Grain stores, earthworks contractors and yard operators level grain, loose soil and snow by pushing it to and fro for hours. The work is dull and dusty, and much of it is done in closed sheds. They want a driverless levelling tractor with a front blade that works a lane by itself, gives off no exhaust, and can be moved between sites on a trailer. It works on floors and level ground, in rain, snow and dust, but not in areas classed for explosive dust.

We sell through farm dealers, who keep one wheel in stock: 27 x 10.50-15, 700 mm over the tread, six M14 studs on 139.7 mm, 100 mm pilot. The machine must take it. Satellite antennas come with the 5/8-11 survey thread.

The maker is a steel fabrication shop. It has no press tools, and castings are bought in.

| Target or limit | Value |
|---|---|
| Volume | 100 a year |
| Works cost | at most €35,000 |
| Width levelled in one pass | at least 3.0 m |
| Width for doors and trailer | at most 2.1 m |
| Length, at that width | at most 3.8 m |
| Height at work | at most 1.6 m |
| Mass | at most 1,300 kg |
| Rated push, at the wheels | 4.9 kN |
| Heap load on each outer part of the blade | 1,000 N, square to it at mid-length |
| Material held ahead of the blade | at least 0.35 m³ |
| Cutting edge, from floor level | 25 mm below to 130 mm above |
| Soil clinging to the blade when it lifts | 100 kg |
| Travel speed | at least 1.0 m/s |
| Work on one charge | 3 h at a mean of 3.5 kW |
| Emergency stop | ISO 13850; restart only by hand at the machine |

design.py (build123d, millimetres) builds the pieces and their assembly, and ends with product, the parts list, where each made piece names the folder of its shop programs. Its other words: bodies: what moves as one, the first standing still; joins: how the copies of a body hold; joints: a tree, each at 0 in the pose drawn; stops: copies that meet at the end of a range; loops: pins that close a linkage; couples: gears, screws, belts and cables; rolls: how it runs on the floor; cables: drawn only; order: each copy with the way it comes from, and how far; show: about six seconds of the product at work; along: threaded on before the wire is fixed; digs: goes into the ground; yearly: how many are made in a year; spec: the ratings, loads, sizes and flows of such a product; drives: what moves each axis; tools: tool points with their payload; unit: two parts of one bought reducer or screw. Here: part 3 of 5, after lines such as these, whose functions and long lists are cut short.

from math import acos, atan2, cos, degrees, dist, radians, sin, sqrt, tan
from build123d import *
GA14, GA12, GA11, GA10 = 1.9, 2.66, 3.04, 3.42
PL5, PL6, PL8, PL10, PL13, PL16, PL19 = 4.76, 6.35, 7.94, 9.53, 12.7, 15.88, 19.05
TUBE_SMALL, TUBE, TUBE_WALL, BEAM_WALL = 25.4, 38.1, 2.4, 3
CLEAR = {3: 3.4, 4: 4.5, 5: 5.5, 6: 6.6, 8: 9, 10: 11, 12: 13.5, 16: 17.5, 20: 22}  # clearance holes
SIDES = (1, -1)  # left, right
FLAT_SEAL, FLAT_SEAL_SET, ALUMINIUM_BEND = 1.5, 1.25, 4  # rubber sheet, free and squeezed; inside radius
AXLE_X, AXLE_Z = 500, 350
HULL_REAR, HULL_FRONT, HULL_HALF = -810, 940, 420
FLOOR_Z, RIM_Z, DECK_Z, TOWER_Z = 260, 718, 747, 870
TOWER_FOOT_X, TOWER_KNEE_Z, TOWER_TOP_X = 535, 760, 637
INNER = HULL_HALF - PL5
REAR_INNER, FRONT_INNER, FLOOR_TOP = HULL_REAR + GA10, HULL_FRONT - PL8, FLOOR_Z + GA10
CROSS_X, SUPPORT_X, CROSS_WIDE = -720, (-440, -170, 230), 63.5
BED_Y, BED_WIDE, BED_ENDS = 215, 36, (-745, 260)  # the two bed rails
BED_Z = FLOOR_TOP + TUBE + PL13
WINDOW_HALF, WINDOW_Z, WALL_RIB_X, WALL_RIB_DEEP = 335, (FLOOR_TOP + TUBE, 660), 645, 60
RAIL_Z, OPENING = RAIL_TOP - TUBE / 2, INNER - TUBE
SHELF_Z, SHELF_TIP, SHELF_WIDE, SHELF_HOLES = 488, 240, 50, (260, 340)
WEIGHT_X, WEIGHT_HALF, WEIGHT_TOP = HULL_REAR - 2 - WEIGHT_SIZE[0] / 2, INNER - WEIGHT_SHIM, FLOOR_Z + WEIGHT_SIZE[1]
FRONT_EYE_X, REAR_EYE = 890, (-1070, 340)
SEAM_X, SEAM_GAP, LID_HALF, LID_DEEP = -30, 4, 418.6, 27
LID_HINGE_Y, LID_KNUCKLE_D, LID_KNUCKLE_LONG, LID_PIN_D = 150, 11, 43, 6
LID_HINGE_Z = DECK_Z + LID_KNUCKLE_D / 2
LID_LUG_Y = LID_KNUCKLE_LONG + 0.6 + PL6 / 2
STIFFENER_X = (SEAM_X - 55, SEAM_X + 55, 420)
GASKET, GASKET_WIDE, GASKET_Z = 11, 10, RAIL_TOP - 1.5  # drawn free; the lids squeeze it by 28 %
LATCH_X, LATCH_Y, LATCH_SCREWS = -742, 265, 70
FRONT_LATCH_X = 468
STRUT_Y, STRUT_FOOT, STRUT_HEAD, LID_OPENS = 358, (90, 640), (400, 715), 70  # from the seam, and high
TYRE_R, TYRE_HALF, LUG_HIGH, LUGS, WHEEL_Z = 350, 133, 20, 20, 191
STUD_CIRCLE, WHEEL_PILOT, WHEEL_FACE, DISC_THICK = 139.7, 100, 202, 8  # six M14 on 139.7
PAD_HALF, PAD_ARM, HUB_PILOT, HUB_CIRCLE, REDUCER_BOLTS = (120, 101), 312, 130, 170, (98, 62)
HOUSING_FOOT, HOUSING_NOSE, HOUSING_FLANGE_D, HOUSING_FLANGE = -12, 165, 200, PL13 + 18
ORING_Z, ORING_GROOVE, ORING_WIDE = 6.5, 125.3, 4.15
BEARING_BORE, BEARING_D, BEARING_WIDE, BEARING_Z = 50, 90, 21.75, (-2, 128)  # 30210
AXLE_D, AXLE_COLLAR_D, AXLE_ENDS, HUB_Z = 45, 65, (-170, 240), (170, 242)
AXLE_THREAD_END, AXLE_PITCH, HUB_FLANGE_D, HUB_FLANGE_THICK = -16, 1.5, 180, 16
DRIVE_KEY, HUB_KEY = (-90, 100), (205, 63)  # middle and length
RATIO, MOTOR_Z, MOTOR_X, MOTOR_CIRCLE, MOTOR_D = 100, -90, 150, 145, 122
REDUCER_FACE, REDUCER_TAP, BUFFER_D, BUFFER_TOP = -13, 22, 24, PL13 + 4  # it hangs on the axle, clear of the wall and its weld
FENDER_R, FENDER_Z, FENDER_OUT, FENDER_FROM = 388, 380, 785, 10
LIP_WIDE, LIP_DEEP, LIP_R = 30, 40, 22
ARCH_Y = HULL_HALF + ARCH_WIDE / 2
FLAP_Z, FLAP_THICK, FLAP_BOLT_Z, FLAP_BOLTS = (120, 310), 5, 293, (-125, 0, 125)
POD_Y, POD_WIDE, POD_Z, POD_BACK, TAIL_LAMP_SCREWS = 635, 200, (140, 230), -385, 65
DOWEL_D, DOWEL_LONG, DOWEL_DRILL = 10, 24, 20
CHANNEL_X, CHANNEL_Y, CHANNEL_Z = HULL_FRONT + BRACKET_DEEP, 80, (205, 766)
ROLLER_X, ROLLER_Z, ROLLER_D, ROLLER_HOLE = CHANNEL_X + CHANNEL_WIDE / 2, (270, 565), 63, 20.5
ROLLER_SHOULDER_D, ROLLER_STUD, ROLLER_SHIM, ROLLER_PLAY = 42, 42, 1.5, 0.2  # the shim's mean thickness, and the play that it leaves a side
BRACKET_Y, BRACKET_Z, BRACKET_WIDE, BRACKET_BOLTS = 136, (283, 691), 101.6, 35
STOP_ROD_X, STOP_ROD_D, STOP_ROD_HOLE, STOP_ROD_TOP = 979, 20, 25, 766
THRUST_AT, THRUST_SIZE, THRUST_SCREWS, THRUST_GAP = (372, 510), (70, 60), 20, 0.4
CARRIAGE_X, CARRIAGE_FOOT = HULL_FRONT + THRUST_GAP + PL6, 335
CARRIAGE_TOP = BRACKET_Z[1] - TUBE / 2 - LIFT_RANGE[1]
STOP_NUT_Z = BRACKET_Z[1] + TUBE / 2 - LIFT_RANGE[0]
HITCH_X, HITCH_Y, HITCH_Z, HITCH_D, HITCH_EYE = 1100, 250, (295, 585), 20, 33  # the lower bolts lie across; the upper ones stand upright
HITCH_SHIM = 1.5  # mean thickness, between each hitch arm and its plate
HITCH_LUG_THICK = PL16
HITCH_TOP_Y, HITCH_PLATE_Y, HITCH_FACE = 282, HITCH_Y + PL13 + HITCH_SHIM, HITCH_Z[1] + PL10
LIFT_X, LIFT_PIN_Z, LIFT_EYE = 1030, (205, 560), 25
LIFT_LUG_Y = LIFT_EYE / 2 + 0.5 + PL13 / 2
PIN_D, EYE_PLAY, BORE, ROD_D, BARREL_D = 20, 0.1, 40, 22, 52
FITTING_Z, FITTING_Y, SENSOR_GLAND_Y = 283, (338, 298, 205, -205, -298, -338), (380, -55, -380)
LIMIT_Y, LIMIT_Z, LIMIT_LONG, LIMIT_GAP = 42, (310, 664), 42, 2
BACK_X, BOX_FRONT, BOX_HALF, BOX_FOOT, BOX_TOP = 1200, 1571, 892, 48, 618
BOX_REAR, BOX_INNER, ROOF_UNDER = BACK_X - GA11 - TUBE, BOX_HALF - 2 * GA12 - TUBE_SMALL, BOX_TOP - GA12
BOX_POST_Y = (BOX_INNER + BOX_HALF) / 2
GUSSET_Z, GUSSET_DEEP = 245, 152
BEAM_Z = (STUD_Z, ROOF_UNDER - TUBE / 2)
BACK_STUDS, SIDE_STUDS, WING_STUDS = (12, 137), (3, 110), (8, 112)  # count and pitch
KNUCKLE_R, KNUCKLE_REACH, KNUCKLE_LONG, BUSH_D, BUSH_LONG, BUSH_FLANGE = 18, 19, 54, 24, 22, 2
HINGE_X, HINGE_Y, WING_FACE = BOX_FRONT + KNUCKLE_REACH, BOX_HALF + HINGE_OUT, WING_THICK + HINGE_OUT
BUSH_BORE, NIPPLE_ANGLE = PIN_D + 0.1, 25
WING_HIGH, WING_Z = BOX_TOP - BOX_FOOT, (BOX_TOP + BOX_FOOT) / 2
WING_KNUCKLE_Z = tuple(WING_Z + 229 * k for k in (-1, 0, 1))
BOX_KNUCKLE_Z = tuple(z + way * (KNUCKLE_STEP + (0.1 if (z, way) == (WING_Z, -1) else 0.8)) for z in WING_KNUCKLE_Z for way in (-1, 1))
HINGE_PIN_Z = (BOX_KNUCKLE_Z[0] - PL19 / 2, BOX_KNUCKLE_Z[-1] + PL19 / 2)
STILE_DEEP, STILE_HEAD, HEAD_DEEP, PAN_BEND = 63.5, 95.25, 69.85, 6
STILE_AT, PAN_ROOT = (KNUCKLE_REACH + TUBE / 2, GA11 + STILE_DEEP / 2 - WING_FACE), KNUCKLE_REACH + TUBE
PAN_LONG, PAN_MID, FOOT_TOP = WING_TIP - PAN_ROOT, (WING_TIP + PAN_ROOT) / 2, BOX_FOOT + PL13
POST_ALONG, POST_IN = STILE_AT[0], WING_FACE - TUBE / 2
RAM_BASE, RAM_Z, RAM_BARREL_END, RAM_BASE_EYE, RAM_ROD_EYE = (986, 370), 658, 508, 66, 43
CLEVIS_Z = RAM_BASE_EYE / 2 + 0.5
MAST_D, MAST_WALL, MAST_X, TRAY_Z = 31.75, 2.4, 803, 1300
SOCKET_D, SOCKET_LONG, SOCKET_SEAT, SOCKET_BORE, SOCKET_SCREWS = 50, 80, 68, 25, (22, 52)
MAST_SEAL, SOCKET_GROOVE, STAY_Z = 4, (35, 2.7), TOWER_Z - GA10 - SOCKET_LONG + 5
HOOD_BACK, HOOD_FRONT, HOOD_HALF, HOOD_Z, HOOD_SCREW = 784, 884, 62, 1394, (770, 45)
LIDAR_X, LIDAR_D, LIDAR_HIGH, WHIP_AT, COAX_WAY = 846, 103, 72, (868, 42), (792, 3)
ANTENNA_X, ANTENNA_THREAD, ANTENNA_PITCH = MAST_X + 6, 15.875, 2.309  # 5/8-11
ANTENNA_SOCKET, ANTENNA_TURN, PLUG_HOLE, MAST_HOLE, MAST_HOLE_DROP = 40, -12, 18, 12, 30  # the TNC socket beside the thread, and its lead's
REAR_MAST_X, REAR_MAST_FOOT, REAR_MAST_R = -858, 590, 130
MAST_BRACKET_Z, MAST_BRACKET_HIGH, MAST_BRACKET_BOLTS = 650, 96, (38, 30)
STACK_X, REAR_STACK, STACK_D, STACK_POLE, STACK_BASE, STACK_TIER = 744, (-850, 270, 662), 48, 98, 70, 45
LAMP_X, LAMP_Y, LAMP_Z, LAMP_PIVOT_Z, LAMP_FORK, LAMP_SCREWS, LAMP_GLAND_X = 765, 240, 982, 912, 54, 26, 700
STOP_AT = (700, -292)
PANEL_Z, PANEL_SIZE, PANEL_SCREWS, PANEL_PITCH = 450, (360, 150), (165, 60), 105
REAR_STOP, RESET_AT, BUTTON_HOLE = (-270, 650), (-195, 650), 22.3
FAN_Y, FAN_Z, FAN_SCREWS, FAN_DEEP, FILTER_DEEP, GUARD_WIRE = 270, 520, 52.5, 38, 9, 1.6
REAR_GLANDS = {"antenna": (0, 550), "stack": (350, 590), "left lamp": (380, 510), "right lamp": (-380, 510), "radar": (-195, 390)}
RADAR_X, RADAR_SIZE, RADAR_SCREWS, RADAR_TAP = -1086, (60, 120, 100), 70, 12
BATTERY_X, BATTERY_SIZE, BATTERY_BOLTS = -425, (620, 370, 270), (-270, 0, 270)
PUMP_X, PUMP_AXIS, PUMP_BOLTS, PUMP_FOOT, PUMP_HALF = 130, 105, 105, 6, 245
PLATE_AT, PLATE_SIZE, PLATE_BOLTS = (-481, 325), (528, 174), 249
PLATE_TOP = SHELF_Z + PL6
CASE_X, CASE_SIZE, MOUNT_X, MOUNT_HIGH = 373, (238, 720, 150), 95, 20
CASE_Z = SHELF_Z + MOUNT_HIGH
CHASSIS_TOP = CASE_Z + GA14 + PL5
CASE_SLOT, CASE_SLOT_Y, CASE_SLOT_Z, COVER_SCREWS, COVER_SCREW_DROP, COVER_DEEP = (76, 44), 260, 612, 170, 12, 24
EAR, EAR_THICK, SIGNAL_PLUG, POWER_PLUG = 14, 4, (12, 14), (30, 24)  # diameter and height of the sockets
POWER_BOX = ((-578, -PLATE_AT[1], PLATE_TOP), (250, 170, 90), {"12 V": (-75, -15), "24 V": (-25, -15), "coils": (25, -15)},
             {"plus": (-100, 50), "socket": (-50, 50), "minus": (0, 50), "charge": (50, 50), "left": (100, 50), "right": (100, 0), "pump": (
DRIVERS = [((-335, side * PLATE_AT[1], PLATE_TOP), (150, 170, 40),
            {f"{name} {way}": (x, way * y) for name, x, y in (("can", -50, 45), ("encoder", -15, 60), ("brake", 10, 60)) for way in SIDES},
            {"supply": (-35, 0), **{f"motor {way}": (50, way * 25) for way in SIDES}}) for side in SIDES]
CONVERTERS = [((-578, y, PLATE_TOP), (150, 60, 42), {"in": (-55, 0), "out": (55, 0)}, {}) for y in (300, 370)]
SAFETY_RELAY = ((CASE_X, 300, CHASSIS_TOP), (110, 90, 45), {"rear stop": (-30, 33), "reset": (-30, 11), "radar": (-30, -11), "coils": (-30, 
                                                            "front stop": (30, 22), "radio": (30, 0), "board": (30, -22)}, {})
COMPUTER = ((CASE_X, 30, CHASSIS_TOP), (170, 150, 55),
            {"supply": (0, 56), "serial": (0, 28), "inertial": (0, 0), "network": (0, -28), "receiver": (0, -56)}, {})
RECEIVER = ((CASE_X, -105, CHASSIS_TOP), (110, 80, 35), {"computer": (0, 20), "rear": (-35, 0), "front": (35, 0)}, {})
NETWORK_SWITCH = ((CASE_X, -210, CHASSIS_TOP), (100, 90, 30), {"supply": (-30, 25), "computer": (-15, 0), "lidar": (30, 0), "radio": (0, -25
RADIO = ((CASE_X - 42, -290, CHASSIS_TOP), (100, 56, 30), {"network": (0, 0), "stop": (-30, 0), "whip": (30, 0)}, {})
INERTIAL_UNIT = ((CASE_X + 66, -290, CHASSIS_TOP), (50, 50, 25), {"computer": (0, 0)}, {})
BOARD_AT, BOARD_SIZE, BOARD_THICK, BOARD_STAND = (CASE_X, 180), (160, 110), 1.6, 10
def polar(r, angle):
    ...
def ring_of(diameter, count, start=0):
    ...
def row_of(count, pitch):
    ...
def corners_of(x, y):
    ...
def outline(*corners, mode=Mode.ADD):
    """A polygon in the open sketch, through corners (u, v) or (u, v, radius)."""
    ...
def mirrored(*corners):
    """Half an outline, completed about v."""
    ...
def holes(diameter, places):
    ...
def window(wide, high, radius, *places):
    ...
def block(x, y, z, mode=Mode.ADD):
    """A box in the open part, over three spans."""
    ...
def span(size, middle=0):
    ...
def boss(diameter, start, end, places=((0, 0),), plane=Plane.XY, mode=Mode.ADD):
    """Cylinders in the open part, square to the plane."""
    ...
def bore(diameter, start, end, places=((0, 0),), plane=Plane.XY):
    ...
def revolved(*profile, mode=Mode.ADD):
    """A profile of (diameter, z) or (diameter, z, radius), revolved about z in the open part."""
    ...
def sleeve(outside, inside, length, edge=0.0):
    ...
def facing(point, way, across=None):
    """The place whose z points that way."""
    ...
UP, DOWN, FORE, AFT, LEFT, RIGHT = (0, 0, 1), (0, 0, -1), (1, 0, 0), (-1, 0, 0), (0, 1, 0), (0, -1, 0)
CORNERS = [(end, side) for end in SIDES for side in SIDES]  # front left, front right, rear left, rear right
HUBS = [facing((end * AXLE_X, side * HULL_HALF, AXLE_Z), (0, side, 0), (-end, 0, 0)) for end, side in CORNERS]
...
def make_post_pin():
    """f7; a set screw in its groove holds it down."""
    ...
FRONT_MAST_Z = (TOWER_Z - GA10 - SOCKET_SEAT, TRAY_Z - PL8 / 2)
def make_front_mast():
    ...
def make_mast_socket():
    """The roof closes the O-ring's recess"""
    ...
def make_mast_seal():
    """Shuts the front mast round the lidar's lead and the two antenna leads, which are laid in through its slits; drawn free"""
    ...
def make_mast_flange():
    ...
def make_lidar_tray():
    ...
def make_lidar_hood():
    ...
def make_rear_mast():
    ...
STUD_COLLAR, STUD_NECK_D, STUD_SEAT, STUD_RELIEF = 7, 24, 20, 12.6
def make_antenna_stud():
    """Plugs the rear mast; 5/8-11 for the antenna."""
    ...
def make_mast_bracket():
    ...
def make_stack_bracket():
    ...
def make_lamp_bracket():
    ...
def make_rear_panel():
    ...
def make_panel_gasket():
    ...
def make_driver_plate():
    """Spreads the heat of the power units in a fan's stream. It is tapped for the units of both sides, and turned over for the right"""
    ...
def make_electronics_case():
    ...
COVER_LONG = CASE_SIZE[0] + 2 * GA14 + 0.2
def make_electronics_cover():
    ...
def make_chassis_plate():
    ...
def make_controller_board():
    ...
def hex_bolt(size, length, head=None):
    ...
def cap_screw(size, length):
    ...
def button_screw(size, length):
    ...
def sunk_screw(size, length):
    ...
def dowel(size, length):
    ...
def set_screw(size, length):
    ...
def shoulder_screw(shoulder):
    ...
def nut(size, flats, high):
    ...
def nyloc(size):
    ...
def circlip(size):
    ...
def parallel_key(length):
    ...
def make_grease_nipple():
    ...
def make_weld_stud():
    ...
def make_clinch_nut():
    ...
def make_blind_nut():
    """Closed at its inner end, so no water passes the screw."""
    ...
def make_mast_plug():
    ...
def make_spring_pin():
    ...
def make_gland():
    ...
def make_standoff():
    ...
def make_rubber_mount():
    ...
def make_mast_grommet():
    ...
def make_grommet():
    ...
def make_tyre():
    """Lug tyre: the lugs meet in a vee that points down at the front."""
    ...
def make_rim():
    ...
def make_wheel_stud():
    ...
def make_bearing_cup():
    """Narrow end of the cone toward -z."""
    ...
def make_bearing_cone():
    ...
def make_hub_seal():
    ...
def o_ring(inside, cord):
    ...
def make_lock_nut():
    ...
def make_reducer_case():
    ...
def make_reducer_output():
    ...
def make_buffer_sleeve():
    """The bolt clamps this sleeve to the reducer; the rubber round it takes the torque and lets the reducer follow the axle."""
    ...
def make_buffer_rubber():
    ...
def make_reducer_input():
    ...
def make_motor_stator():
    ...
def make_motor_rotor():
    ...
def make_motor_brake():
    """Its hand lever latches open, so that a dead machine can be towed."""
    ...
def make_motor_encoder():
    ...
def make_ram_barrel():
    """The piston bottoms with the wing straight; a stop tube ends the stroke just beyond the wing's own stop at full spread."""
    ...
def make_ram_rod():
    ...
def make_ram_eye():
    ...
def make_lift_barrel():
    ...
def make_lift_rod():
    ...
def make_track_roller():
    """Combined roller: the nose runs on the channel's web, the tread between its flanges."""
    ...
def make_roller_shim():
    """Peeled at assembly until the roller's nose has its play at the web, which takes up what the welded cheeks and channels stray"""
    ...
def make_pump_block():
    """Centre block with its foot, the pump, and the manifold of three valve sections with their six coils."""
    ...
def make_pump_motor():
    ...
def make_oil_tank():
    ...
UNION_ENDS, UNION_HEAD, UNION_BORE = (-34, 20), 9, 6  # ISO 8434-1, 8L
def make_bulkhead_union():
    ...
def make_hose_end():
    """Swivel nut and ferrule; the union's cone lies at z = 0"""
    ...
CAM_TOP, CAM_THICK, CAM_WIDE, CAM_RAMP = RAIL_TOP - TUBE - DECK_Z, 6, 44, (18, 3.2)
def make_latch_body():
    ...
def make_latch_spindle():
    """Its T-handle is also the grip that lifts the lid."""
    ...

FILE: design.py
def make_latch_cam():
    """Its 10 degree ramps catch the rail while the gasket is still free, and draw the lid down."""
    run, fall = CAM_RAMP
    with BuildPart() as part:
        with BuildSketch(Plane.YZ.offset(-42)):
            outline(*mirrored((CAM_WIDE / 2, CAM_TOP - CAM_THICK), (CAM_WIDE / 2, CAM_TOP - fall), (CAM_WIDE / 2 - run, CAM_TOP)))
        extrude(amount=52)
        block(span(8.1), span(8.1), (CAM_TOP - CAM_THICK, CAM_TOP), Mode.SUBTRACT)
    return part.part


def make_cam_washer():
    return sleeve(15, 5.3, 1.2)


STRUT_EYE, STRUT_TUBE = 10, 260


def make_strut_tube():
    with BuildPart() as part:
        boss(18, *span(STRUT_EYE), plane=Plane.YZ)
        boss(9, 0, 36)
        boss(22, 36, STRUT_TUBE)
        bore(8.1, *span(STRUT_EYE), plane=Plane.YZ)
        bore(18, 60, 72 + STRUT_STROKE)
        bore(10.08, 60, STRUT_TUBE)
    return part.part


def make_strut_rod():
    with BuildPart() as part:
        boss(17.92, 60, 72)
        boss(10, 60, STRUT_LONG - 20)
        boss(9, STRUT_LONG - 20, STRUT_LONG)
        boss(18, *span(STRUT_EYE), [(0, STRUT_LONG)], Plane.YZ)
        bore(8.1, *span(STRUT_EYE), [(0, STRUT_LONG)], Plane.YZ)
    return part.part


# ---------------------------------------------------------------- sensors, lamps and cased units

DOME_NECK, DOME_D, DOME_TAP = 16, 112, 20


def make_antenna_base():
    with BuildPart() as part:
        revolved((0, 0), (36, 0), (30, DOME_NECK - 6), (DOME_D - 30, DOME_NECK), (DOME_D, DOME_NECK + 6), (DOME_D, DOME_NECK + 8), (0, DOME_NECK + 8))
        boss(14, 2, DOME_NECK + 2, [(0, -ANTENNA_SOCKET)])
        bore(ANTENNA_THREAD, 0, DOME_TAP)
    return part.part


def make_antenna_dome():
    with BuildPart() as part:
        revolved((0, 0), (DOME_D - 4, 0), (32, 29, 44), (0, 29))
    return part.part


def make_lidar_base():
    with BuildPart() as part:
        revolved((0, 0), (60, 0), (60, 6), (LIDAR_D, 6), (LIDAR_D, 16), (0, 16))
        bore(6, 0, 12)
    return part.part


def make_lidar_window():
    with BuildPart() as part:
        boss(LIDAR_D - 2, 16, LIDAR_HIGH - 8)
    return part.part


def make_lidar_cap():
    with BuildPart() as part:
        revolved((0, LIDAR_HIGH - 8), (LIDAR_D, LIDAR_HIGH - 8), (LIDAR_D, LIDAR_HIGH, 4), (0, LIDAR_HIGH))
    return part.part


def make_whip():
    with BuildPart() as part:
        revolved((0, -9), (6, -9), (6, 0), (14, 0), (12, 8), (5, 14), (3, 30), (7, 32), (7, 40), (2.4, 42), (2.4, 52), (5, 53), (5, 58), (0, 58))
    return part.part


def make_stack_base():
    with BuildPart() as part:
        revolved((0, -14), (12, -14), (12, 0), (40, 0), (40, 4), (12, 7), (12, STACK_POLE), (STACK_D - 4, STACK_POLE, 3),
                 (STACK_D, STACK_POLE + STACK_BASE), (0, STACK_POLE + STACK_BASE))
        bore(7, -14, STACK_POLE)
    return part.part


def make_stack_tier():
    with BuildPart() as part:
        revolved((0, 0), (STACK_D - 2, 0), (STACK_D, 2), (STACK_D, STACK_TIER - 2), (STACK_D - 2, STACK_TIER), (0, STACK_TIER))
    return part.part


def make_stack_cap():
    with BuildPart() as part:
        revolved((0, 0), (STACK_D, 0), (STACK_D, 9, 5), (0, 9))
    return part.part


LAMP_FACE, LAMP_TAP = 24, (LAMP_FORK / 2, LAMP_FORK / 2 - 16)


def make_work_lamp():
    with BuildPart() as part:
        with BuildSketch(Plane.YZ.offset(-22)):
            RectangleRounded(104, 98, 20)
        extrude(amount=LAMP_FACE + 22)
        fillet(part.edges().group_by(Axis.X)[0], 10)
        for lip, deep in ((0, 7), (1.5, 8)):  # the bezel's lip holds the reflector
            with BuildSketch(Plane.YZ.offset(LAMP_FACE - 8)):
                RectangleRounded(82 - 2 * lip, 78 - 2 * lip, 18 - lip)
            extrude(amount=deep, mode=Mode.SUBTRACT)
        for y in row_of(7, 10):
            block((-32, -20), span(3, y), span(64))
        pivot = LAMP_PIVOT_Z - LAMP_Z
        block(span(20), span(LAMP_FORK), (pivot, -45))
        boss(20, *span(LAMP_FORK), [(0, pivot)], Plane.XZ)
        for side in SIDES:
            bore(8, *(side * y for y in LAMP_TAP), [(0, pivot)], Plane.XZ)
    return part.part


def make_lamp_reflector():
    with BuildPart() as part:
        with BuildSketch(Plane.YZ.offset(LAMP_FACE - 8)):
            RectangleRounded(82, 78, 18)
        extrude(amount=7)
        with Locations(*(Plane.YZ * Pos(y, z, LAMP_FACE - 3.5) for y, z in [(0, 0), *ring_of(50, 6)])):
            Cone(4, 11.5, 5, mode=Mode.SUBTRACT)
    return part.part


def make_tail_lamp():
    with BuildPart() as part:
        with BuildSketch():
            SlotOverall(150, 50)
            holes(CLEAR[4], [(side * TAIL_LAMP_SCREWS, 0) for side in SIDES])
        extrude(amount=4)
        with BuildSketch():
            RectangleRounded(110, 44, 10)
        extrude(amount=12)
    return part.part


def make_stop_switch():
    with BuildPart() as part:
        revolved((0, -48), (21, -48), (21, -14), (22, -14), (22, 0), (58, 0), (58, 3), (32, 6), (30, 12), (0, 12))
    return part.part


def make_stop_mushroom():
    with BuildPart() as part:
        revolved((0, 12), (22, 12), (22, 15), (46, 15), (46, 28, 8), (0, 30))
    return part.part


def make_reset_button():
    with BuildPart() as part:
        revolved((0, -48), (21, -48), (21, -14), (22, -14), (22, 0), (30, 0), (30, 8), (24, 10), (22, 12), (0, 12))
    return part.part


RADAR_SOCKET = (RADAR_SIZE[0] / 2 + SIGNAL_PLUG[1], REAR_GLANDS["radar"][1] - WEIGHT_TOP)


def make_radar():
    with BuildPart() as part:
        block(span(RADAR_SIZE[0]), span(RADAR_SIZE[1]), (0, RADAR_SIZE[2]))
        fillet(part.edges().filter_by(Axis.X).group_by(Axis.Z)[-1], 12)
        with BuildSketch():
            RectangleRounded(RADAR_SIZE[0], 2 * RADAR_SCREWS + 20, 6)
            holes(CLEAR[6], [(0, y) for y in span(2 * RADAR_SCREWS)])
        extrude(amount=EAR_THICK)
        boss(14, 0, RADAR_SOCKET[0], [(0, RADAR_SOCKET[1])], Plane.YZ)
    return part.part


TERMINAL_DEEP, ISOLATOR_STUDS = 50, 16


def panel_unit():
    with BuildPart() as part:
        with BuildSketch():
            RectangleRounded(72, 72, 8)
            holes(CLEAR[5], corners_of(28, 28))
        extrude(amount=5)
        boss(52, -38, 16)
    return part.part


def make_isolator():
    with BuildPart() as part:
        add(panel_unit())
        block(span(14), span(56), (16, 34))
        boss(12, -TERMINAL_DEEP - 8, -38, [(side * ISOLATOR_STUDS, 0) for side in SIDES])
    return part.part

def make_charge_socket():
    with BuildPart() as part:
        add(panel_unit())
        boss(58, 16, 24)
        boss(POWER_PLUG[0], -TERMINAL_DEEP - 12, -38)
    return part.part


def make_fan():
    with BuildPart() as part:
        with BuildSketch():
            RectangleRounded(120, 120, 6)
            holes(114, [(0, 0)])
            holes(CLEAR[4], corners_of(FAN_SCREWS, FAN_SCREWS))
            Circle(22)
            with PolarLocations(38, 7):
                Rectangle(42, 12)
        extrude(amount=-FAN_DEEP)
    return part.part


def make_fan_filter():
    with BuildPart() as part:
        with BuildSketch():
            RectangleRounded(126, 126, 6)
            holes(CLEAR[4], corners_of(FAN_SCREWS, FAN_SCREWS))
            window(90, 7, 3, *((0, y) for y in row_of(8, 12)))
        extrude(amount=FILTER_DEEP)
    return part.part


def make_finger_guard():
    with BuildPart() as part:
        with BuildSketch():
            for radius in range(57, 0, -9):
                Circle(radius + GUARD_WIRE)
                Circle(radius, mode=Mode.SUBTRACT)
            for angle in (45, -45):
                Rectangle(2 * sqrt(2) * FAN_SCREWS, 2 * GUARD_WIRE, rotation=angle)
            with Locations(*corners_of(FAN_SCREWS, FAN_SCREWS)):
                Circle(4.5)
            holes(CLEAR[4], corners_of(FAN_SCREWS, FAN_SCREWS))
        extrude(amount=-GUARD_WIRE)
    return part.part


def make_limit_switch():
    with BuildPart() as part:
        boss(12, -LIMIT_LONG, 0)
    return part.part


BATTERY_SOCKETS = {"plus": (-200, ISOLATOR_STUDS - PANEL_PITCH), "minus": (-153, -140), "charge": (-103, -140), "can": (270, 140)}


def make_battery():
    long, wide, high = BATTERY_SIZE
    with BuildPart() as part:
        with BuildSketch():
            RectangleRounded(long, 2 * BED_Y + 36, 8)
            holes(CLEAR[10], [(x - BATTERY_X, y) for x, y in BATTERY_HOLES])
        extrude(amount=6)
        with BuildSketch():
            RectangleRounded(long, wide, 8)
        extrude(amount=high)
        boss(POWER_PLUG[0], high, high + POWER_PLUG[1], BATTERY_SOCKETS.values())
        eyes = [(x, high + 16) for x in (-180, 180)]
        boss(44, -5, 5, eyes, Plane.XZ)
        bore(24, -5, 5, eyes, Plane.XZ)
    return part.part


def cased(unit, screw, fins=0):
    """A closed unit with a screw ear at both ends and keyed sockets on top."""
    (x, y, _), (long, wide, high), *sockets = unit
    with BuildPart() as part:
        with BuildSketch():
            RectangleRounded(long + 2 * EAR, wide, 4)
            holes(CLEAR[screw], [(u - x, v - y) for u, v in ear_holes(unit)])
        extrude(amount=EAR_THICK)
        with BuildSketch():
            RectangleRounded(long, wide, 4)
        extrude(amount=high)
        for (across, tall), places in zip((SIGNAL_PLUG, POWER_PLUG), sockets):
            if places:
                boss(across, high, high + tall, places.values())
        for v in row_of(fins, (wide - 16) / max(fins, 1)):
            for end in SIDES:
                block((end * 16, end * (long / 2 - 5)), span(2, v), (high, high + 8))
    return part.part


# ---------------------------------------------------------------- assembly

def laid(places, piece):
    return [place * piece for place in places]


def both(x, y, z):
    return [Pos(x, side * y, z) for side in SIDES]


def within(frames, *places):
    return [frame * place for frame in frames for place in places]


def down_at(places, z):
    return [Pos(x, y, z) for x, y in places]


def wing_strips(out):
    """The right wing takes the left one's strips the other way round."""
    return [place * Pos(0, 0, out) * Rot(0, 90 - 90 * side, 0) for place, side in zip(STRIP_PLACES["wing"], SIDES)]


ACROSS, UPRIGHT, FLIP, COVER_FACE = Rot(0, 0, 90), Rot(0, 90, 0), Rot(180, 0, 0), FLAT_SEAL_SET + GA10
FENDERS = [Pos(end * AXLE_X, 0, FENDER_Z) for end, _ in CORNERS]
TYRES = [facing((end * AXLE_X, side * (HULL_HALF + WHEEL_Z), AXLE_Z), LEFT, FORE) for end, side in CORNERS]
BEARINGS = within(HUBS, Pos(0, 0, BEARING_Z[0] + BEARING_WIDE) * FLIP, Pos(0, 0, BEARING_Z[1]))
FLAP_X, LIP_Y = -AXLE_X - FENDER_R, FENDER_OUT - LIP_WIDE
TAIL_LAMPS = [facing((POD_BACK - AXLE_X, side * POD_Y, FENDER_Z + sum(POD_Z) / 2), AFT, RIGHT) for side in SIDES]
LATCHES = [*both(LATCH_X, LATCH_Y, DECK_Z), Pos(FRONT_LATCH_X, 0, DECK_Z) * Rot(0, 0, 180)]
STRUT_LUGS = [Pos(x, -STRUT_Y - STRUT_EYE / 2 - 0.2 - PL8 / 2, z) for x, z in (STRUT_FOOT, STRUT_HEAD)]
MOTORS = [hub * MOTOR_PLANE.location * Rot(0, 0, 90 + 90 * end * side) * MOTOR_PLANE.location.inverse()  # each is turned so that its sockets face up
          for hub, (end, side) in zip(HUBS, CORNERS)]
WEIGHT_SEATS = [facing((x, side * HULL_HALF, z), (0, side, 0)) for side in SIDES for x, z in WEIGHT_HOLES]
BUFFERS = within(HUBS, *down_at(corners_of(*REDUCER_BOLTS), 0))
ROLLERS = [facing((ROLLER_X, side * (BRACKET_Y - PL19 / 2), z), (0, -side, 0)) for side in SIDES for z in ROLLER_Z]
HITCH_BOLTS = [facing((HITCH_X, side * (HITCH_PLATE_Y + PL13 / 2), HITCH_Z[0]), (0, side, 0)) for side in SIDES]
HITCH_TOPS = both(HITCH_X, HITCH_TOP_Y, HITCH_FACE)
LIFT_PINS = [facing((LIFT_X, LIFT_LUG_Y + PL13 / 2, z), LEFT) for z in LIFT_PIN_Z]
RAM_PINS = both(*RAM_BASE, RAM_Z + CLEVIS_Z + PL10)
POST_PINS = both(*POST, POST_PIN_Z)
BOX_KNUCKLES = [Pos(HINGE_X, side * HINGE_Y, z) * Rot(90 - 90 * side, 0, 0) for side in SIDES for z in BOX_KNUCKLE_Z]
HINGE_SCREWS = [knuckle * facing((0, (HINGE_GROOVE_D if z == BOX_KNUCKLE_Z[-1] else HINGE_PIN_D) / 2 + 8, 0), LEFT)
                for knuckle, z in zip(BOX_KNUCKLES, 2 * BOX_KNUCKLE_Z)]


def on_wings(x, y, z):
    """A place in the left wing; on the right wing a piece lies there upside down."""
    return [wing * Pos(x, side * y, z) * Rot(90 - 90 * side, 0, 0) for wing, side in zip(WINGS, SIDES)]


WING_KNUCKLES = [on_wings(0, 0, z)[k] for k in range(2) for z in WING_KNUCKLE_Z]
STILE_HEADS = on_wings(POST_ALONG, -POST_IN, BOX_TOP - STILE_HEAD / 2)
WING_SKINS = [wing * facing((PAN_MID, side * (GA11 - WING_FACE), WING_Z), (0, side, 0), FORE) for wing, side in zip(WINGS, SIDES)]
STRIP_STUDS = [place * Pos(x, 0, 0) for name, studs in (("back", BACK_STUDS), ("side", SIDE_STUDS), ("wing", WING_STUDS))
               for place in STRIP_PLACES[name] for x in row_of(*studs)]
COVER_SCREW_PLACES = [facing((CASE_X + end * COVER_LONG / 2, side * COVER_SCREWS, CASE_Z + CASE_SIZE[2] - COVER_SCREW_DROP), (end, 0, 0))
                      for end, side in CORNERS]
UNIONS = [facing((HULL_FRONT, y, FITTING_Z), FORE, UP) for y in FITTING_Y]
GLANDS = [*(facing((HULL_REAR, y, z), AFT) for y, z in REAR_GLANDS.values()),
          *(facing((HULL_FRONT, y, FITTING_Z), FORE) for y in SENSOR_GLAND_Y), *both(LAMP_GLAND_X, LAMP_Y - 30, TOWER_Z)]
STOP_BUTTONS, RESET = [Pos(*STOP_AT, TOWER_Z), facing((HULL_REAR, *REAR_STOP), AFT)], facing((HULL_REAR, *RESET_AT), AFT)
ANTENNAS = [Pos(ANTENNA_X, 0, HOOD_Z) * Rot(0, 0, ANTENNA_TURN), Pos(REAR_MAST_TOP) * Pos(0, 0, STUD_SEAT) * Rot(0, 0, 180)]
MAST_INLET = facing((REAR_MAST_TOP[0], MAST_D / 2, REAR_MAST_TOP[2] - MAST_HOLE_DROP), LEFT)
LAMPS, LIDAR, PUMP = both(LAMP_X, LAMP_Y, LAMP_Z), Pos(LIDAR_X, 0, TRAY_Z + GA11), Pos(PUMP_X, 0, BED_Z)
PANEL_UNITS = [PANEL * Pos(side * PANEL_PITCH, 0, COVER_FACE) for side in SIDES]
# On the hull's skin, z outward: where a screw goes into a blind nut
FENDER_SEATS = [place * facing((x, side * HULL_HALF, z), (0, side, 0)) for side in SIDES for place in FENDERS[::2] for x, z in FENDER_BOLTS]
MAST_SEATS, STACK_SEATS = ([facing((HULL_REAR, y, z), AFT) for y, z in places] for places in (MAST_BRACKET_HOLES, STACK_BRACKET_HOLES))
PANEL_SEATS, HATCH_SEATS, LAMP_SEATS = within([PANEL], *down_at(PANEL_HOLES, 0)), within([HATCH], *down_at(HATCH_HOLES, 0)), down_at(LAMP_HOLES, TOWER_Z)
BLIND_NUTS = [*within(FENDER_SEATS, Pos(0, 0, -PL5) * FLIP),
              *within(MAST_SEATS + STACK_SEATS + PANEL_SEATS + HATCH_SEATS + LAMP_SEATS, Pos(0, 0, -GA10) * FLIP)]
TAIL_LAMP_SEATS = within(TAIL_LAMPS, *(Pos(side * TAIL_LAMP_SCREWS, 0, 0) for side in SIDES))
FAN_SEATS, UNIT_SEATS = within(FANS, *down_at(corners_of(FAN_SCREWS, FAN_SCREWS), 0)), within(PANEL_UNITS, *down_at(corners_of(28, 28), 0))
CASE_TOP = CASE_Z + CASE_SIZE[2]
STACK_TIERS = [within(STACKS, Pos(0, 0, STACK_POLE + STACK_BASE + k * STACK_TIER)) for k in range(4)]

if __name__ == "__main__":
    front_lip, tier, mushroom = make_front_lip(), make_stack_tier(), make_stop_mushroom()
    assembly = Compound(children=[
        make_floor(),  # Floor
        *laid(both(0, HULL_HALF - PL5 / 2, 0), make_side_wall()),  # Side wall
        Pos(FRONT_INNER, 0, 0) * make_front_plate(),  # Front plate
        make_tower_roof(),  # Tower roof
        Pos(SEAM_X, 0, 0) * make_bulkhead(),  # Bulkhead
        *laid([Rot(0, 0, 90 - 90 * side) * Pos(side * WALL_RIB_X, INNER, 0) for side in SIDES], make_wall_rib()),  # Wall rib
        Pos(CROSS_X, 0, FLOOR_TOP + TUBE / 2) * ACROSS * make_cross_member(),  # Cross member
        *laid([Pos(x, 0, FLOOR_TOP + TUBE / 2) * ACROSS for x in SUPPORT_X], make_bed_support()),  # Bed support
        *laid(both((TOWER_FOOT_X + REAR_INNER) / 2, INNER - TUBE / 2, RAIL_Z), make_side_rail()),  # Side rail
        *laid([Pos(x, 0, RAIL_Z) * ACROSS for x in (REAR_INNER + TUBE / 2, TOWER_FOOT_X - TUBE / 2)], make_end_rail()),  # End rail
        Pos(SEAM_X, 0, RAIL_Z) * ACROSS * make_middle_rail(),  # Middle rail
        *laid(both(0, BED_Y, BED_Z - PL13), make_bed_rail()),  # Bed rail
        *laid([Pos(x, 0, SHELF_Z) * Rot(0, 0, 90 - 90 * side) for side in SIDES for x in SHELF_X], make_shelf_bracket()),  # Shelf bracket
        *laid([hub * Rot(0, 0, 90 - 90 * end * side) for hub, (end, side) in zip(HUBS, CORNERS)], make_hub_pad()),  # Hub pad
        *laid(both(LIFT_X, LIFT_LUG_Y, LIFT_PIN_Z[0]), make_cylinder_foot()),  # Cylinder foot
        Pos(MAST_X, 0, TOWER_Z - GA10) * make_mast_socket(),  # Mast socket
        Pos(MAST_X, 0, STAY_Z) * make_mast_stay(),  # Mast stay
        Pos(FRONT_INNER, 0, 0) * make_front_rib(),  # Front rib
        make_counterweight(),  # Counterweight
        *laid(within(WEIGHT_SEATS, Pos(0, 0, -PL5) * FLIP), make_counterweight_shim()),  # Counterweight shim
        *laid(WEIGHT_SEATS, hex_bolt(16, 35)),  # Counterweight bolt
        *laid([*within(both(FRONT_EYE_X, HULL_HALF - PL13 / 2, FLOOR_Z), FLIP), *both(*REAR_EYE, WEIGHT_TOP)], make_lashing_eye()),  # Lashing eye
        *laid(BLIND_NUTS, make_blind_nut()),  # Blind nut
        HATCH * Pos(0, 0, (FLAT_SEAL_SET - FLAT_SEAL) / 2) * make_hatch_gasket(),  # Hatch gasket
        HATCH * Pos(0, 0, FLAT_SEAL_SET) * make_hatch_cover(),  # Hatch cover
        *laid(within(HATCH_SEATS, Pos(0, 0, COVER_FACE)), button_screw(6, 12)),  # Hatch screw
        *laid([Pos(SEAM_X, side * LID_HINGE_Y + way * LID_LUG_Y, LID_HINGE_Z) for side in SIDES for way in SIDES], make_lid_hinge_lug()),  # Lid hinge lug
        *laid(within(LID_FRAMES, STRUT_LUGS[0]), make_strut_foot_lug()),  # Strut foot lug

        Pos(0, 0, DECK_Z) * make_rear_lid(),  # Rear lid
        Pos(0, 0, DECK_Z) * make_front_lid(),  # Front lid
        *laid([Pos(x, 0, DECK_Z - GA14 - TUBE_SMALL / 2) * ACROSS for x in STIFFENER_X], make_lid_stiffener()),  # Lid stiffener
        Pos(0, 0, GASKET_Z) * make_rear_gasket(),  # Rear gasket
        Pos(0, 0, GASKET_Z) * make_front_gasket(),  # Front gasket
        *laid([facing((SEAM_X, side * LID_HINGE_Y + own * 0.3, LID_HINGE_Z), (0, own, 0)) for own in SIDES for side in SIDES], make_lid_knuckle()),  # Lid knuckle
        *laid([facing((SEAM_X, side * LID_HINGE_Y - 50, LID_HINGE_Z), LEFT) for side in SIDES], make_spring_pin()),  # Lid pin
        *laid(within(LID_FRAMES, STRUT_LUGS[1]), make_strut_head_lug()),  # Strut head lug
        STRUTS[0] * make_strut_tube(),  # Gas strut tube
        STRUTS[0] * make_strut_rod(),  # Gas strut rod
        STRUTS[1] * make_strut_tube(),  # Front strut tube
        STRUTS[1] * make_strut_rod(),  # Front strut rod
        *laid(within(within(LID_FRAMES, *STRUT_LUGS), facing((0, PL8 / 2 + STRUT_EYE + 0.4, 0), LEFT)), shoulder_screw(STRUT_EYE + 0.4)),  # Strut screw
        *laid(LATCHES, make_latch_body()),  # Latch body
        *laid(LATCHES, make_latch_spindle()),  # Latch spindle
        *laid(LATCHES, make_latch_cam()),  # Latch cam
        *laid(within(LATCHES, Pos(0, 0, CAM_TOP - CAM_THICK) * FLIP), make_cam_washer()),  # Cam washer
        *laid(within(LATCHES, Pos(0, 0, CAM_TOP - CAM_THICK - 1.2) * FLIP), hex_bolt(5, 12, (8, 3.5))),  # Cam screw
        *laid(within(LATCHES, *(Pos(0, side * LATCH_SCREWS, -GA14) * FLIP for side in SIDES)), button_screw(4, 8)),  # Latch screw

        *laid(HUBS, make_hub_housing()),  # Hub housing
        *laid(within(HUBS, Pos(0, 0, ORING_Z)), o_ring(125, 3)),  # Hub O-ring
        *laid(within(HUBS, *down_at(ring_of(HUB_CIRCLE, 6), HOUSING_FLANGE)), hex_bolt(12, 30)),  # Hub bolt
        *laid(BEARINGS, make_bearing_cup()),  # Bearing cup
        *laid(BEARINGS, make_bearing_cone()),  # Bearing cone
        *laid(within(HUBS, Pos(0, 0, HOUSING_NOSE - 12)), make_hub_seal()),  # Hub seal
        *laid(HUBS, make_axle()),  # Axle
        *laid(within(HUBS, Pos(0, 0, BEARING_Z[0])), make_lock_nut()),  # Lock nut
        *laid(within(HUBS, Pos(0, 0, DRIVE_KEY[0])), parallel_key(DRIVE_KEY[1])),  # Drive key
        *laid(within(HUBS, Pos(0, 0, HUB_KEY[0])), parallel_key(HUB_KEY[1])),  # Hub key
        *laid(HUBS, make_wheel_hub()),  # Wheel hub
        *laid(within(HUBS, Pos(0, 0, HUB_Z[1])), make_hub_washer()),  # Hub washer
        *laid(within(HUBS, Pos(0, 0, HUB_Z[1] + PL8)), hex_bolt(16, 35)),  # Axle bolt
        *laid(within(HUBS, *down_at(ring_of(STUD_CIRCLE, 6), WHEEL_FACE - HUB_FLANGE_THICK)), make_wheel_stud()),  # Wheel stud
        *laid(within(HUBS, *down_at(ring_of(STUD_CIRCLE, 6), WHEEL_FACE + DISC_THICK)), nut(14, 21, 12.8)),  # Wheel nut
        *laid(within(HUBS, Pos(0, 0, WHEEL_Z)), make_rim()),  # Rim
        *laid(TYRES, make_tyre()),  # Tyre
        *laid(HUBS, make_reducer_case()),  # Reducer case
        *laid(HUBS, make_reducer_output()),  # Reducer output
        *laid(HUBS, make_reducer_input()),  # Reducer input
        *laid(BUFFERS, make_buffer_sleeve()),  # Buffer sleeve
        *laid(BUFFERS, make_buffer_rubber()),  # Buffer rubber
        *laid(within(BUFFERS, Pos(0, 0, BUFFER_TOP)), hex_bolt(12, 50)),  # Reducer bolt
        *laid(MOTORS, make_motor_stator()),  # Motor stator
        *laid(HUBS, make_motor_rotor()),  # Motor rotor
        *laid(MOTORS, make_motor_brake()),  # Motor brake
        *laid(MOTORS, make_motor_encoder()),  # Motor encoder
        *laid(within(HUBS, *(MOTOR_PLANE.location * place for place in down_at(ring_of(MOTOR_CIRCLE, 4, 45), MOTOR_X + 12))), cap_screw(8, 25)),  # Motor screw

        *laid(both(AXLE_X, ARCH_Y, FENDER_Z), make_front_arch()),  # Front arch
        *laid(both(-AXLE_X, ARCH_Y, FENDER_Z), make_rear_arch()),  # Rear arch
        *laid([place * Rot(0, 0, 90 - 90 * side) for place, side in zip(both(AXLE_X, LIP_Y, FENDER_Z), SIDES)], front_lip),  # Front lip
        Pos(-AXLE_X, LIP_Y, FENDER_Z) * make_left_rear_lip(),  # Left rear lip
        Pos(-AXLE_X, -LIP_Y, FENDER_Z) * make_right_rear_lip(),  # Right rear lip
        *laid([place * Pos(0, side * (HULL_HALF + GA11 / 2), 0) for place, (_, side) in zip(FENDERS, CORNERS)], make_fender_flange()),  # Fender flange
        *laid(within(FENDER_SEATS, Pos(0, 0, GA11)), button_screw(6, 12)),  # Fender screw
        *laid(both(-AXLE_X, POD_Y, FENDER_Z), make_lamp_pod()),  # Lamp pod
        *laid(TAIL_LAMPS, make_tail_lamp()),  # Tail lamp
        *laid(within(TAIL_LAMP_SEATS, Pos(0, 0, -GA11) * FLIP), make_clinch_nut()),  # Tail lamp nut
        *laid(within(TAIL_LAMP_SEATS, Pos(0, 0, 4)), button_screw(4, 10)),  # Tail lamp screw
        *laid(both(FLAP_X, ARCH_Y, FLAP_BOLT_Z), make_mud_flap()),  # Mud flap
        *laid(both(FLAP_X - FLAP_THICK, ARCH_Y, FLAP_BOLT_Z), make_flap_strip()),  # Flap strip
        *laid(within(both(FLAP_X + GA11, ARCH_Y, FLAP_BOLT_Z), *(facing((0, y, 0), FORE) for y in FLAP_BOLTS)), button_screw(6, 16)),  # Flap screw

        *laid([Pos(ROLLER_X, side * CHANNEL_Y, CHANNEL_Z[0]) * Rot(0, 0, 90 - 90 * side) for side in SIDES], make_lift_channel()),  # Lift channel
        *laid([Pos(HULL_FRONT, side * BRACKET_Y, z) for side in SIDES for z in BRACKET_Z], make_channel_bracket()),  # Channel bracket
        *laid([facing((FRONT_INNER, side * BRACKET_Y + way * BRACKET_BOLTS, z), AFT) for side in SIDES for z in BRACKET_Z for way in SIDES], hex_bolt(12, 30)),  # Channel bolt
        *laid([facing((FRONT_INNER, side * BRACKET_Y, z), FORE) for side in SIDES for z in BRACKET_Z], dowel(DOWEL_D, DOWEL_LONG)),  # Channel dowel
        Pos(CARRIAGE_X, 0, 0) * make_carriage_plate(),  # Carriage plate
        *laid([facing((CARRIAGE_X, side * THRUST_AT[0], THRUST_AT[1]), AFT, LEFT) for side in SIDES], make_thrust_pad()),  # Thrust pad
        *laid([facing((CARRIAGE_X - PL6 + THRUST_SINK, y, z), AFT) for y, z in THRUST_HOLES], sunk_screw(5, 16)),  # Thrust pad screw
        *laid(both(0, BRACKET_Y, 0), make_roller_cheek()),  # Roller cheek
        *laid([Pos(STOP_ROD_X, side * BRACKET_Y, CARRIAGE_TOP - PL19 / 2) * Rot(90 - 90 * side, 0, 0) for side in SIDES], make_rod_seat()),  # Rod seat
        *laid(both(0, HITCH_Y, 0), make_hitch_arm()),  # Hitch arm
        *laid([Pos(0, 0, HITCH_FACE - PL10 / 2) * Rot(90 - 90 * side, 0, 0) for side in SIDES], make_ear_rib()),  # Ear rib
        *laid(both(LIFT_X, LIFT_LUG_Y, LIFT_PIN_Z[1]), make_lift_lug()),  # Lift lug
        *laid(within(both(*RAM_BASE, RAM_Z), *(Pos(0, 0, way * (CLEVIS_Z + PL10 / 2)) for way in SIDES)), make_clevis_plate()),  # Clevis plate
        *laid(ROLLERS, make_roller_shim()),  # Roller shim
        *laid(within(ROLLERS, Pos(0, 0, ROLLER_SHIM)), make_track_roller()),  # Track roller
        *laid(within(ROLLERS, Pos(0, 0, -PL19) * FLIP), nut(20, 30, 18)),  # Roller nut
        *laid(both(STOP_ROD_X, BRACKET_Y, CARRIAGE_TOP), make_stop_rod()),  # Stop rod
        *laid(within(both(STOP_ROD_X, BRACKET_Y, STOP_NUT_Z), Pos(), Pos(0, 0, 10) * Rot(0, 0, 30)), nut(20, 30, 10)),  # Stop nut
        Pos(LIFT_X, 0, LIFT_PIN_Z[0]) * make_lift_barrel(),  # Lift cylinder barrel
        Pos(LIFT_X, 0, LIFT_PIN_Z[0]) * make_lift_rod(),  # Lift cylinder rod
        *laid(LIFT_PINS, make_lift_pin()),  # Lift pin
        *laid(within(LIFT_PINS, Pos(0, 0, -LIFT_GRIP)), circlip(PIN_D)),  # Lift clip
        *laid([facing((CARRIAGE_X - LIMIT_GAP, LIMIT_Y, z), FORE) for z in LIMIT_Z], make_limit_switch()),  # Limit switch
        *laid([facing((FRONT_INNER, LIMIT_Y, z), AFT) for z in LIMIT_Z], nut(12, 18, 6)),  # Limit switch nut

        Pos((BOX_REAR + BOX_FRONT) / 2, 0, ROOF_UNDER) * make_box_roof(),  # Box roof
        Pos(BACK_X, 0, 0) * make_box_back(),  # Box back
        *laid([Pos(0, side * y, 0) for side in SIDES for y in (BOX_INNER + GA12 / 2, BOX_HALF - GA12 / 2)], make_side_skin()),  # Side skin
        *laid(within(both(BOX_REAR + TUBE_SMALL / 2, BOX_POST_Y, (BOX_FOOT + ROOF_UNDER) / 2), UPRIGHT), make_box_post()),  # Box post
        *laid(within(both(BOX_FRONT - TUBE_SMALL / 2, BOX_POST_Y, (BOX_FOOT + ROOF_UNDER) / 2), UPRIGHT), make_hinge_post()),  # Hinge post

        *laid(both((BOX_REAR + BOX_FRONT) / 2, BOX_POST_Y, BOX_FOOT + TUBE_SMALL / 2), make_side_sill()),  # Side sill
        Pos(BOX_REAR + TUBE / 2, 0, BEAM_Z[0]) * ACROSS * make_edge_beam(),  # Edge beam
        Pos(BOX_REAR, 0, BEAM_Z[0] + TUBE / 2 - PL6 / 2 - 4) * make_edge_rib(),  # Edge rib
        Pos(BOX_REAR + TUBE / 2, 0, BEAM_Z[1]) * ACROSS * make_back_beam(),  # Back beam
        Pos(BOX_FRONT - TUBE_SMALL / 2, 0, ROOF_UNDER - TUBE_SMALL / 2) * ACROSS * make_roof_beam(),  # Roof beam
        *laid([Pos(BACK_X, side * BOX_INNER, GUSSET_Z) * Rot(90 - 90 * side, 0, 0) for side in SIDES], make_box_gusset()),  # Box gusset
        *laid(both(0, HITCH_PLATE_Y, 0), make_hitch_plate()),  # Hitch plate
        *laid(within(HITCH_BOLTS, Pos(0, 0, -PL13) * FLIP), make_hitch_shim()),  # Hitch shim
        *laid(HITCH_TOPS, make_hitch_lug()),  # Hitch lug
        *laid(HITCH_BOLTS + within(HITCH_TOPS, Pos(0, 0, HITCH_LUG_THICK)), hex_bolt(HITCH_D, 50)),  # Hitch bolt
        *laid(within(HITCH_BOLTS, Pos(0, 0, -2 * PL13 - HITCH_SHIM) * FLIP) + within(HITCH_TOPS, Pos(0, 0, -PL10) * FLIP), nut(HITCH_D, 30, 18)),  # Hitch nut
        *laid(STRIP_STUDS, make_weld_stud()),  # Strip stud
        *laid(within(STRIP_PLACES["back"], Pos(0, 0, PL8 / 2)), make_back_wear_strip()),  # Back wear strip
        *laid(within(STRIP_PLACES["side"], Pos(0, 0, PL8 / 2)), make_side_wear_strip()),  # Side wear strip
        *laid(wing_strips(PL8 / 2), make_wing_wear_strip()),  # Wing wear strip
        *laid(within(STRIP_PLACES["back"], Pos(0, 0, PL8 + GA11 / 2)), make_back_clamp_strip()),  # Back clamp strip
        *laid(within(STRIP_PLACES["side"], Pos(0, 0, PL8 + GA11 / 2)), make_side_clamp_strip()),  # Side clamp strip
        *laid(wing_strips(PL8 + GA11 / 2), make_wing_clamp_strip()),  # Wing clamp strip
        *laid(within(STRIP_STUDS, Pos(0, 0, PL8 + GA11)), nut(12, 18, 10.8)),  # Strip nut

        *laid(BOX_KNUCKLES, make_box_knuckle()),  # Box knuckle
        *laid(HINGE_SCREWS, set_screw(6, 8)),  # Hinge set screw
        *laid(both(HINGE_X, HINGE_Y, HINGE_PIN_Z[0]), make_hinge_pin()),  # Hinge pin
        *laid(WING_KNUCKLES, make_wing_knuckle()),  # Wing knuckle
        *laid(within(WING_KNUCKLES, Pos(0, 0, KNUCKLE_LONG / 2), FLIP * Pos(0, 0, KNUCKLE_LONG / 2)), make_hinge_bush()),  # Hinge bush
        *laid(within(WING_KNUCKLES, facing((*polar(KNUCKLE_R, NIPPLE_ANGLE), 0), (*polar(1, NIPPLE_ANGLE), 0))), make_grease_nipple()),  # Grease nipple
        WINGS[0] * make_left_wing_pan(),  # Left wing pan
        WINGS[1] * make_right_wing_pan(),  # Right wing pan
        *laid(within(on_wings(*STILE_AT, (FOOT_TOP + BOX_TOP - STILE_HEAD) / 2), UPRIGHT), make_hinge_stile()),  # Hinge stile
        *laid(STILE_HEADS, make_stile_head()),  # Stile head
        *laid(on_wings(0, 0, BOX_FOOT + PL13 / 2), make_foot_bar()),  # Foot bar
        *laid(within(WING_SKINS, Rot(90, 0, 0)), make_long_rib()),  # Long rib
        *laid([skin * Rot(0, 0, -90 * side) * Rot(90, 0, 0) for skin, side in zip(WING_SKINS, SIDES)], make_upright_rib()),  # Upright rib
        *laid(both(*POST, BOX_TOP), make_wing_post()),  # Wing post
        *laid(POST_PINS, make_post_pin()),  # Post pin
        *laid(within(STILE_HEADS, facing((POST_GROOVE[1] / 2 + 8, 0, 0), FORE)), set_screw(8, 8)),  # Post set screw
        *laid(RAMS, make_ram_barrel()),  # Ram barrel
        *laid(RAMS, make_ram_rod()),  # Ram rod
        *laid(within(RAMS, Pos(RAM_LONG, 0, 0)), make_ram_eye()),  # Ram eye
        *laid(RAM_PINS, make_ram_pin()),  # Ram pin
        *laid(within(RAM_PINS, Pos(0, 0, -RAM_GRIP)), circlip(PIN_D)),  # Ram clip

        Pos(MAST_X, 0, FRONT_MAST_Z[0]) * make_front_mast(),  # Front mast
        Pos(MAST_X, 0, TOWER_Z - GA10 - SOCKET_GROOVE[1] / 2) * o_ring(31.5, 2),  # Mast O-ring
        Pos(MAST_X, 0, FRONT_MAST_Z[1]) * make_mast_seal(),  # Mast seal
        *laid([facing((MAST_X - MAST_D / 2 - 10, 0, TOWER_Z - GA10 - z), AFT) for z in SOCKET_SCREWS], set_screw(8, 10)),  # Mast set screw
        Pos(MAST_X, 0, TRAY_Z) * make_mast_flange(),  # Mast flange
        Pos(MAST_X, 0, TRAY_Z) * make_lidar_tray(),  # Lidar tray
        *laid(within([Pos(MAST_X, 0, 0)], *down_at(TRAY_SCREWS, TRAY_Z + GA11)), button_screw(5, 10)),  # Tray screw
        make_lidar_hood(),  # Lidar hood
        *laid(within(both(*HOOD_SCREW, TRAY_Z), FLIP), button_screw(5, 14)),  # Hood screw
        *laid(both(*HOOD_SCREW, TRAY_Z + 2 * GA11), nyloc(5)),  # Hood nut
        LIDAR * make_lidar_base(),  # Lidar base
        LIDAR * make_lidar_window(),  # Lidar window
        LIDAR * make_lidar_cap(),  # Lidar cap
        Pos(LIDAR_X, 0, TRAY_Z) * FLIP * button_screw(6, 12),  # Lidar screw
        *laid(ANTENNAS, make_antenna_base()),  # Antenna base
        *laid(within(ANTENNAS, Pos(0, 0, DOME_NECK + 8)), make_antenna_dome()),  # Antenna dome
        ANTENNAS[0] * Pos(0, 0, -GA11) * FLIP * hex_bolt(ANTENNA_THREAD, 22.2, (23.8, 9.9)),  # Antenna bolt
        Pos(*WHIP_AT, HOOD_Z) * make_whip(),  # Whip antenna
        Pos(*WHIP_AT, HOOD_Z - GA11) * FLIP * nut(6, 10, 3.2),  # Whip nut
        Pos(REAR_MAST_X, 0, REAR_MAST_FOOT) * make_rear_mast(),  # Rear mast
        Pos(REAR_MAST_X, 0, REAR_MAST_FOOT) * make_mast_plug(),  # Mast plug
        MAST_INLET * make_mast_grommet(),  # Mast grommet
        Pos(REAR_MAST_TOP) * make_antenna_stud(),  # Antenna stud
        Pos(HULL_REAR, 0, MAST_BRACKET_Z) * make_mast_bracket(),  # Mast bracket
        *laid(within(MAST_SEATS, Pos(0, 0, GA10)), button_screw(6, 12)),  # Mast screw
        STACKS[1] * make_stack_bracket(),  # Stack bracket
        *laid(within(STACK_SEATS, Pos(0, 0, GA10)), button_screw(6, 12)),  # Stack bracket screw
        *laid(STACKS, make_stack_base()),  # Stack light base
        *laid(STACK_TIERS[0], tier),  # Stack light sounder
        *laid(STACK_TIERS[1], tier),  # Stack light amber tier
        *laid(STACK_TIERS[2], tier),  # Stack light red tier
        *laid(STACK_TIERS[3], make_stack_cap()),  # Stack light cap
        *laid(within(STACKS, Pos(0, 0, -GA10) * FLIP), nut(12, 18, 6)),  # Stack light nut
        *laid(both(LAMP_X, LAMP_Y, TOWER_Z), make_lamp_bracket()),  # Lamp bracket
        *laid(within(LAMP_SEATS, Pos(0, 0, GA12)), button_screw(6, 12)),  # Lamp bracket screw
        *laid(LAMPS, make_work_lamp()),  # Work lamp
        *laid(LAMPS, make_lamp_reflector()),  # Lamp reflector
        *laid(within(both(LAMP_X, LAMP_Y, LAMP_PIVOT_Z), *(facing((0, way * (LAMP_FORK / 2 + GA12), 0), (0, way, 0)) for way in SIDES)), button_screw(8, 16)),  # Lamp screw
        *laid(STOP_BUTTONS, make_stop_switch()),  # Stop switch
        *laid(STOP_BUTTONS, mushroom),  # Stop mushroom
        RESET * make_reset_button(),  # Reset button
        *laid(within([*STOP_BUTTONS, RESET], Pos(0, 0, -GA10) * FLIP), nut(22, 28, 6)),  # Stop switch nut
        Pos(RADAR_X, 0, WEIGHT_TOP) * make_radar(),  # Safety radar
        *laid(down_at(RADAR_HOLES, WEIGHT_TOP + EAR_THICK), button_screw(6, 12)),  # Radar screw
        PANEL * Pos(0, 0, (FLAT_SEAL_SET - FLAT_SEAL) / 2) * make_panel_gasket(),  # Panel gasket
        PANEL * Pos(0, 0, FLAT_SEAL_SET) * make_rear_panel(),  # Rear panel
        *laid(within(PANEL_SEATS, Pos(0, 0, COVER_FACE)), button_screw(6, 12)),  # Panel screw
        PANEL_UNITS[0] * make_isolator(),  # Isolator
        PANEL_UNITS[1] * make_charge_socket(),  # Charge socket
        *laid(within(UNIT_SEATS, Pos(0, 0, 5)), button_screw(5, 16)),  # Panel unit screw
        *laid(within(UNIT_SEATS, Pos(0, 0, -GA10) * FLIP), nyloc(5)),  # Panel unit nut
        *laid(within(FANS, Pos(0, 0, -GA10)), make_fan()),  # Fan
        *laid(FANS, make_fan_filter()),  # Fan filter
        *laid(within(FANS, Pos(0, 0, -GA10 - FAN_DEEP)), make_finger_guard()),  # Finger guard
        *laid(within(FAN_SEATS, Pos(0, 0, FILTER_DEEP)), cap_screw(4, 60)),  # Fan screw
        *laid(within(FAN_SEATS, Pos(0, 0, -GA10 - FAN_DEEP - GUARD_WIRE) * FLIP), nyloc(4)),  # Fan nut
        *laid(GLANDS, make_gland()),  # Cable gland
        *laid(within(GLANDS[:len(REAR_GLANDS)] + GLANDS[-2:], Pos(0, 0, -GA10) * FLIP), nut(12, 17, 4)),  # Gland nut

        Pos(BATTERY_X, 0, BED_Z) * make_battery(),  # Battery
        *laid(down_at(BATTERY_HOLES, BED_Z + 6), hex_bolt(10, 16)),  # Battery bolt
        PUMP * make_pump_block(),  # Pump and valve block
        PUMP * make_pump_motor(),  # Pump motor
        PUMP * make_oil_tank(),  # Oil tank
        *laid(down_at(PUMP_HOLES, BED_Z + PUMP_FOOT), hex_bolt(10, 16)),  # Pump bolt
        *laid(UNIONS, make_bulkhead_union()),  # Bulkhead union
        *laid(within(UNIONS, Pos(0, 0, -PL8) * FLIP), nut(14, 21, 7)),  # Union nut
        *laid(within(UNIONS, Pos(0, 0, UNION_ENDS[0]) * FLIP) + within(UNIONS, Pos(0, 0, UNION_ENDS[1])), make_hose_end()),  # Hose end
        *laid([Pos(PLATE_AT[0], side * PLATE_AT[1], SHELF_Z + PL6 / 2) * Rot(90 - 90 * side, 0, 0) for side in SIDES], make_driver_plate()),  # Driver plate
        *laid([Pos(x, side * y, PLATE_TOP) for side in SIDES for x in SHELF_X[2:] for y in SHELF_HOLES], cap_screw(8, 14)),  # Driver plate screw
        Pos(POWER_BOX[0]) * cased(POWER_BOX, 5),  # Contactor box
        *laid([Pos(unit[0]) for unit in DRIVERS], cased(DRIVERS[0], 5)),  # Motor driver
        Pos(CONVERTERS[0][0]) * cased(CONVERTERS[0], 5),  # Converter 24 V
        Pos(CONVERTERS[1][0]) * cased(CONVERTERS[1], 5),  # Converter 12 V
        *laid(down_at([place for units in PLATE_UNITS for unit in units for place in ear_holes(unit)], PLATE_TOP + EAR_THICK), button_screw(5, 10)),  # Power unit screw
        *laid(down_at(MOUNTS, SHELF_Z), make_rubber_mount()),  # Rubber mount
        Pos(CASE_X, 0, CASE_Z) * make_electronics_case(),  # Electronics case
        *laid([facing((CASE_X + end * (CASE_SIZE[0] / 2 - GA14), side * CASE_SLOT_Y, CASE_SLOT_Z), (end, 0, 0), LEFT) for end, side in CORNERS], make_grommet()),  # Grommet
        Pos(0, 0, CASE_Z + GA14) * make_chassis_plate(),  # Chassis plate
        *laid(down_at(MOUNTS, CHASSIS_TOP), cap_screw(8, 16)),  # Mount screw
        Pos(CASE_X, 0, CASE_TOP) * make_electronics_cover(),  # Electronics cover
        *laid(within(COVER_SCREW_PLACES, Pos(0, 0, CASE_SIZE[0] / 2 - GA14 - COVER_LONG / 2) * FLIP), make_clinch_nut()),  # Clinch nut
        *laid(COVER_SCREW_PLACES, button_screw(4, 8)),  # Cover screw
        Pos(COMPUTER[0]) * cased(COMPUTER, 4, 12),  # Computer
        Pos(NETWORK_SWITCH[0]) * cased(NETWORK_SWITCH, 4),  # Network switch
        Pos(RADIO[0]) * cased(RADIO, 4),  # Radio
        Pos(RECEIVER[0]) * cased(RECEIVER, 4),  # Satellite receiver
        Pos(INERTIAL_UNIT[0]) * cased(INERTIAL_UNIT, 4),  # Inertial unit
        Pos(SAFETY_RELAY[0]) * cased(SAFETY_RELAY, 4),  # Safety relay
        *laid(down_at([place for unit in CONTROL_UNITS for place in ear_holes(unit)], CHASSIS_TOP + EAR_THICK), button_screw(4, 8)),  # Control unit screw
        *laid(down_at(BOARD_POSTS, CHASSIS_TOP), make_standoff()),  # Standoff
        Pos(*BOARD_AT, CHASSIS_TOP + BOARD_STAND) * make_controller_board(),  # Controller board
        *laid(down_at(BOARD_POSTS, CHASSIS_TOP + BOARD_STAND + BOARD_THICK), cap_screw(3, 6)),  # Board screw
    ])


# ---------------------------------------------------------------- pieces

RED, BLACK, LIME = "#cf231c paint", "black paint", "#a3a824 paint"
S235, S355, ALUMINIUM = "mild steel S235", "structural steel S355", "aluminium 5052-H32"
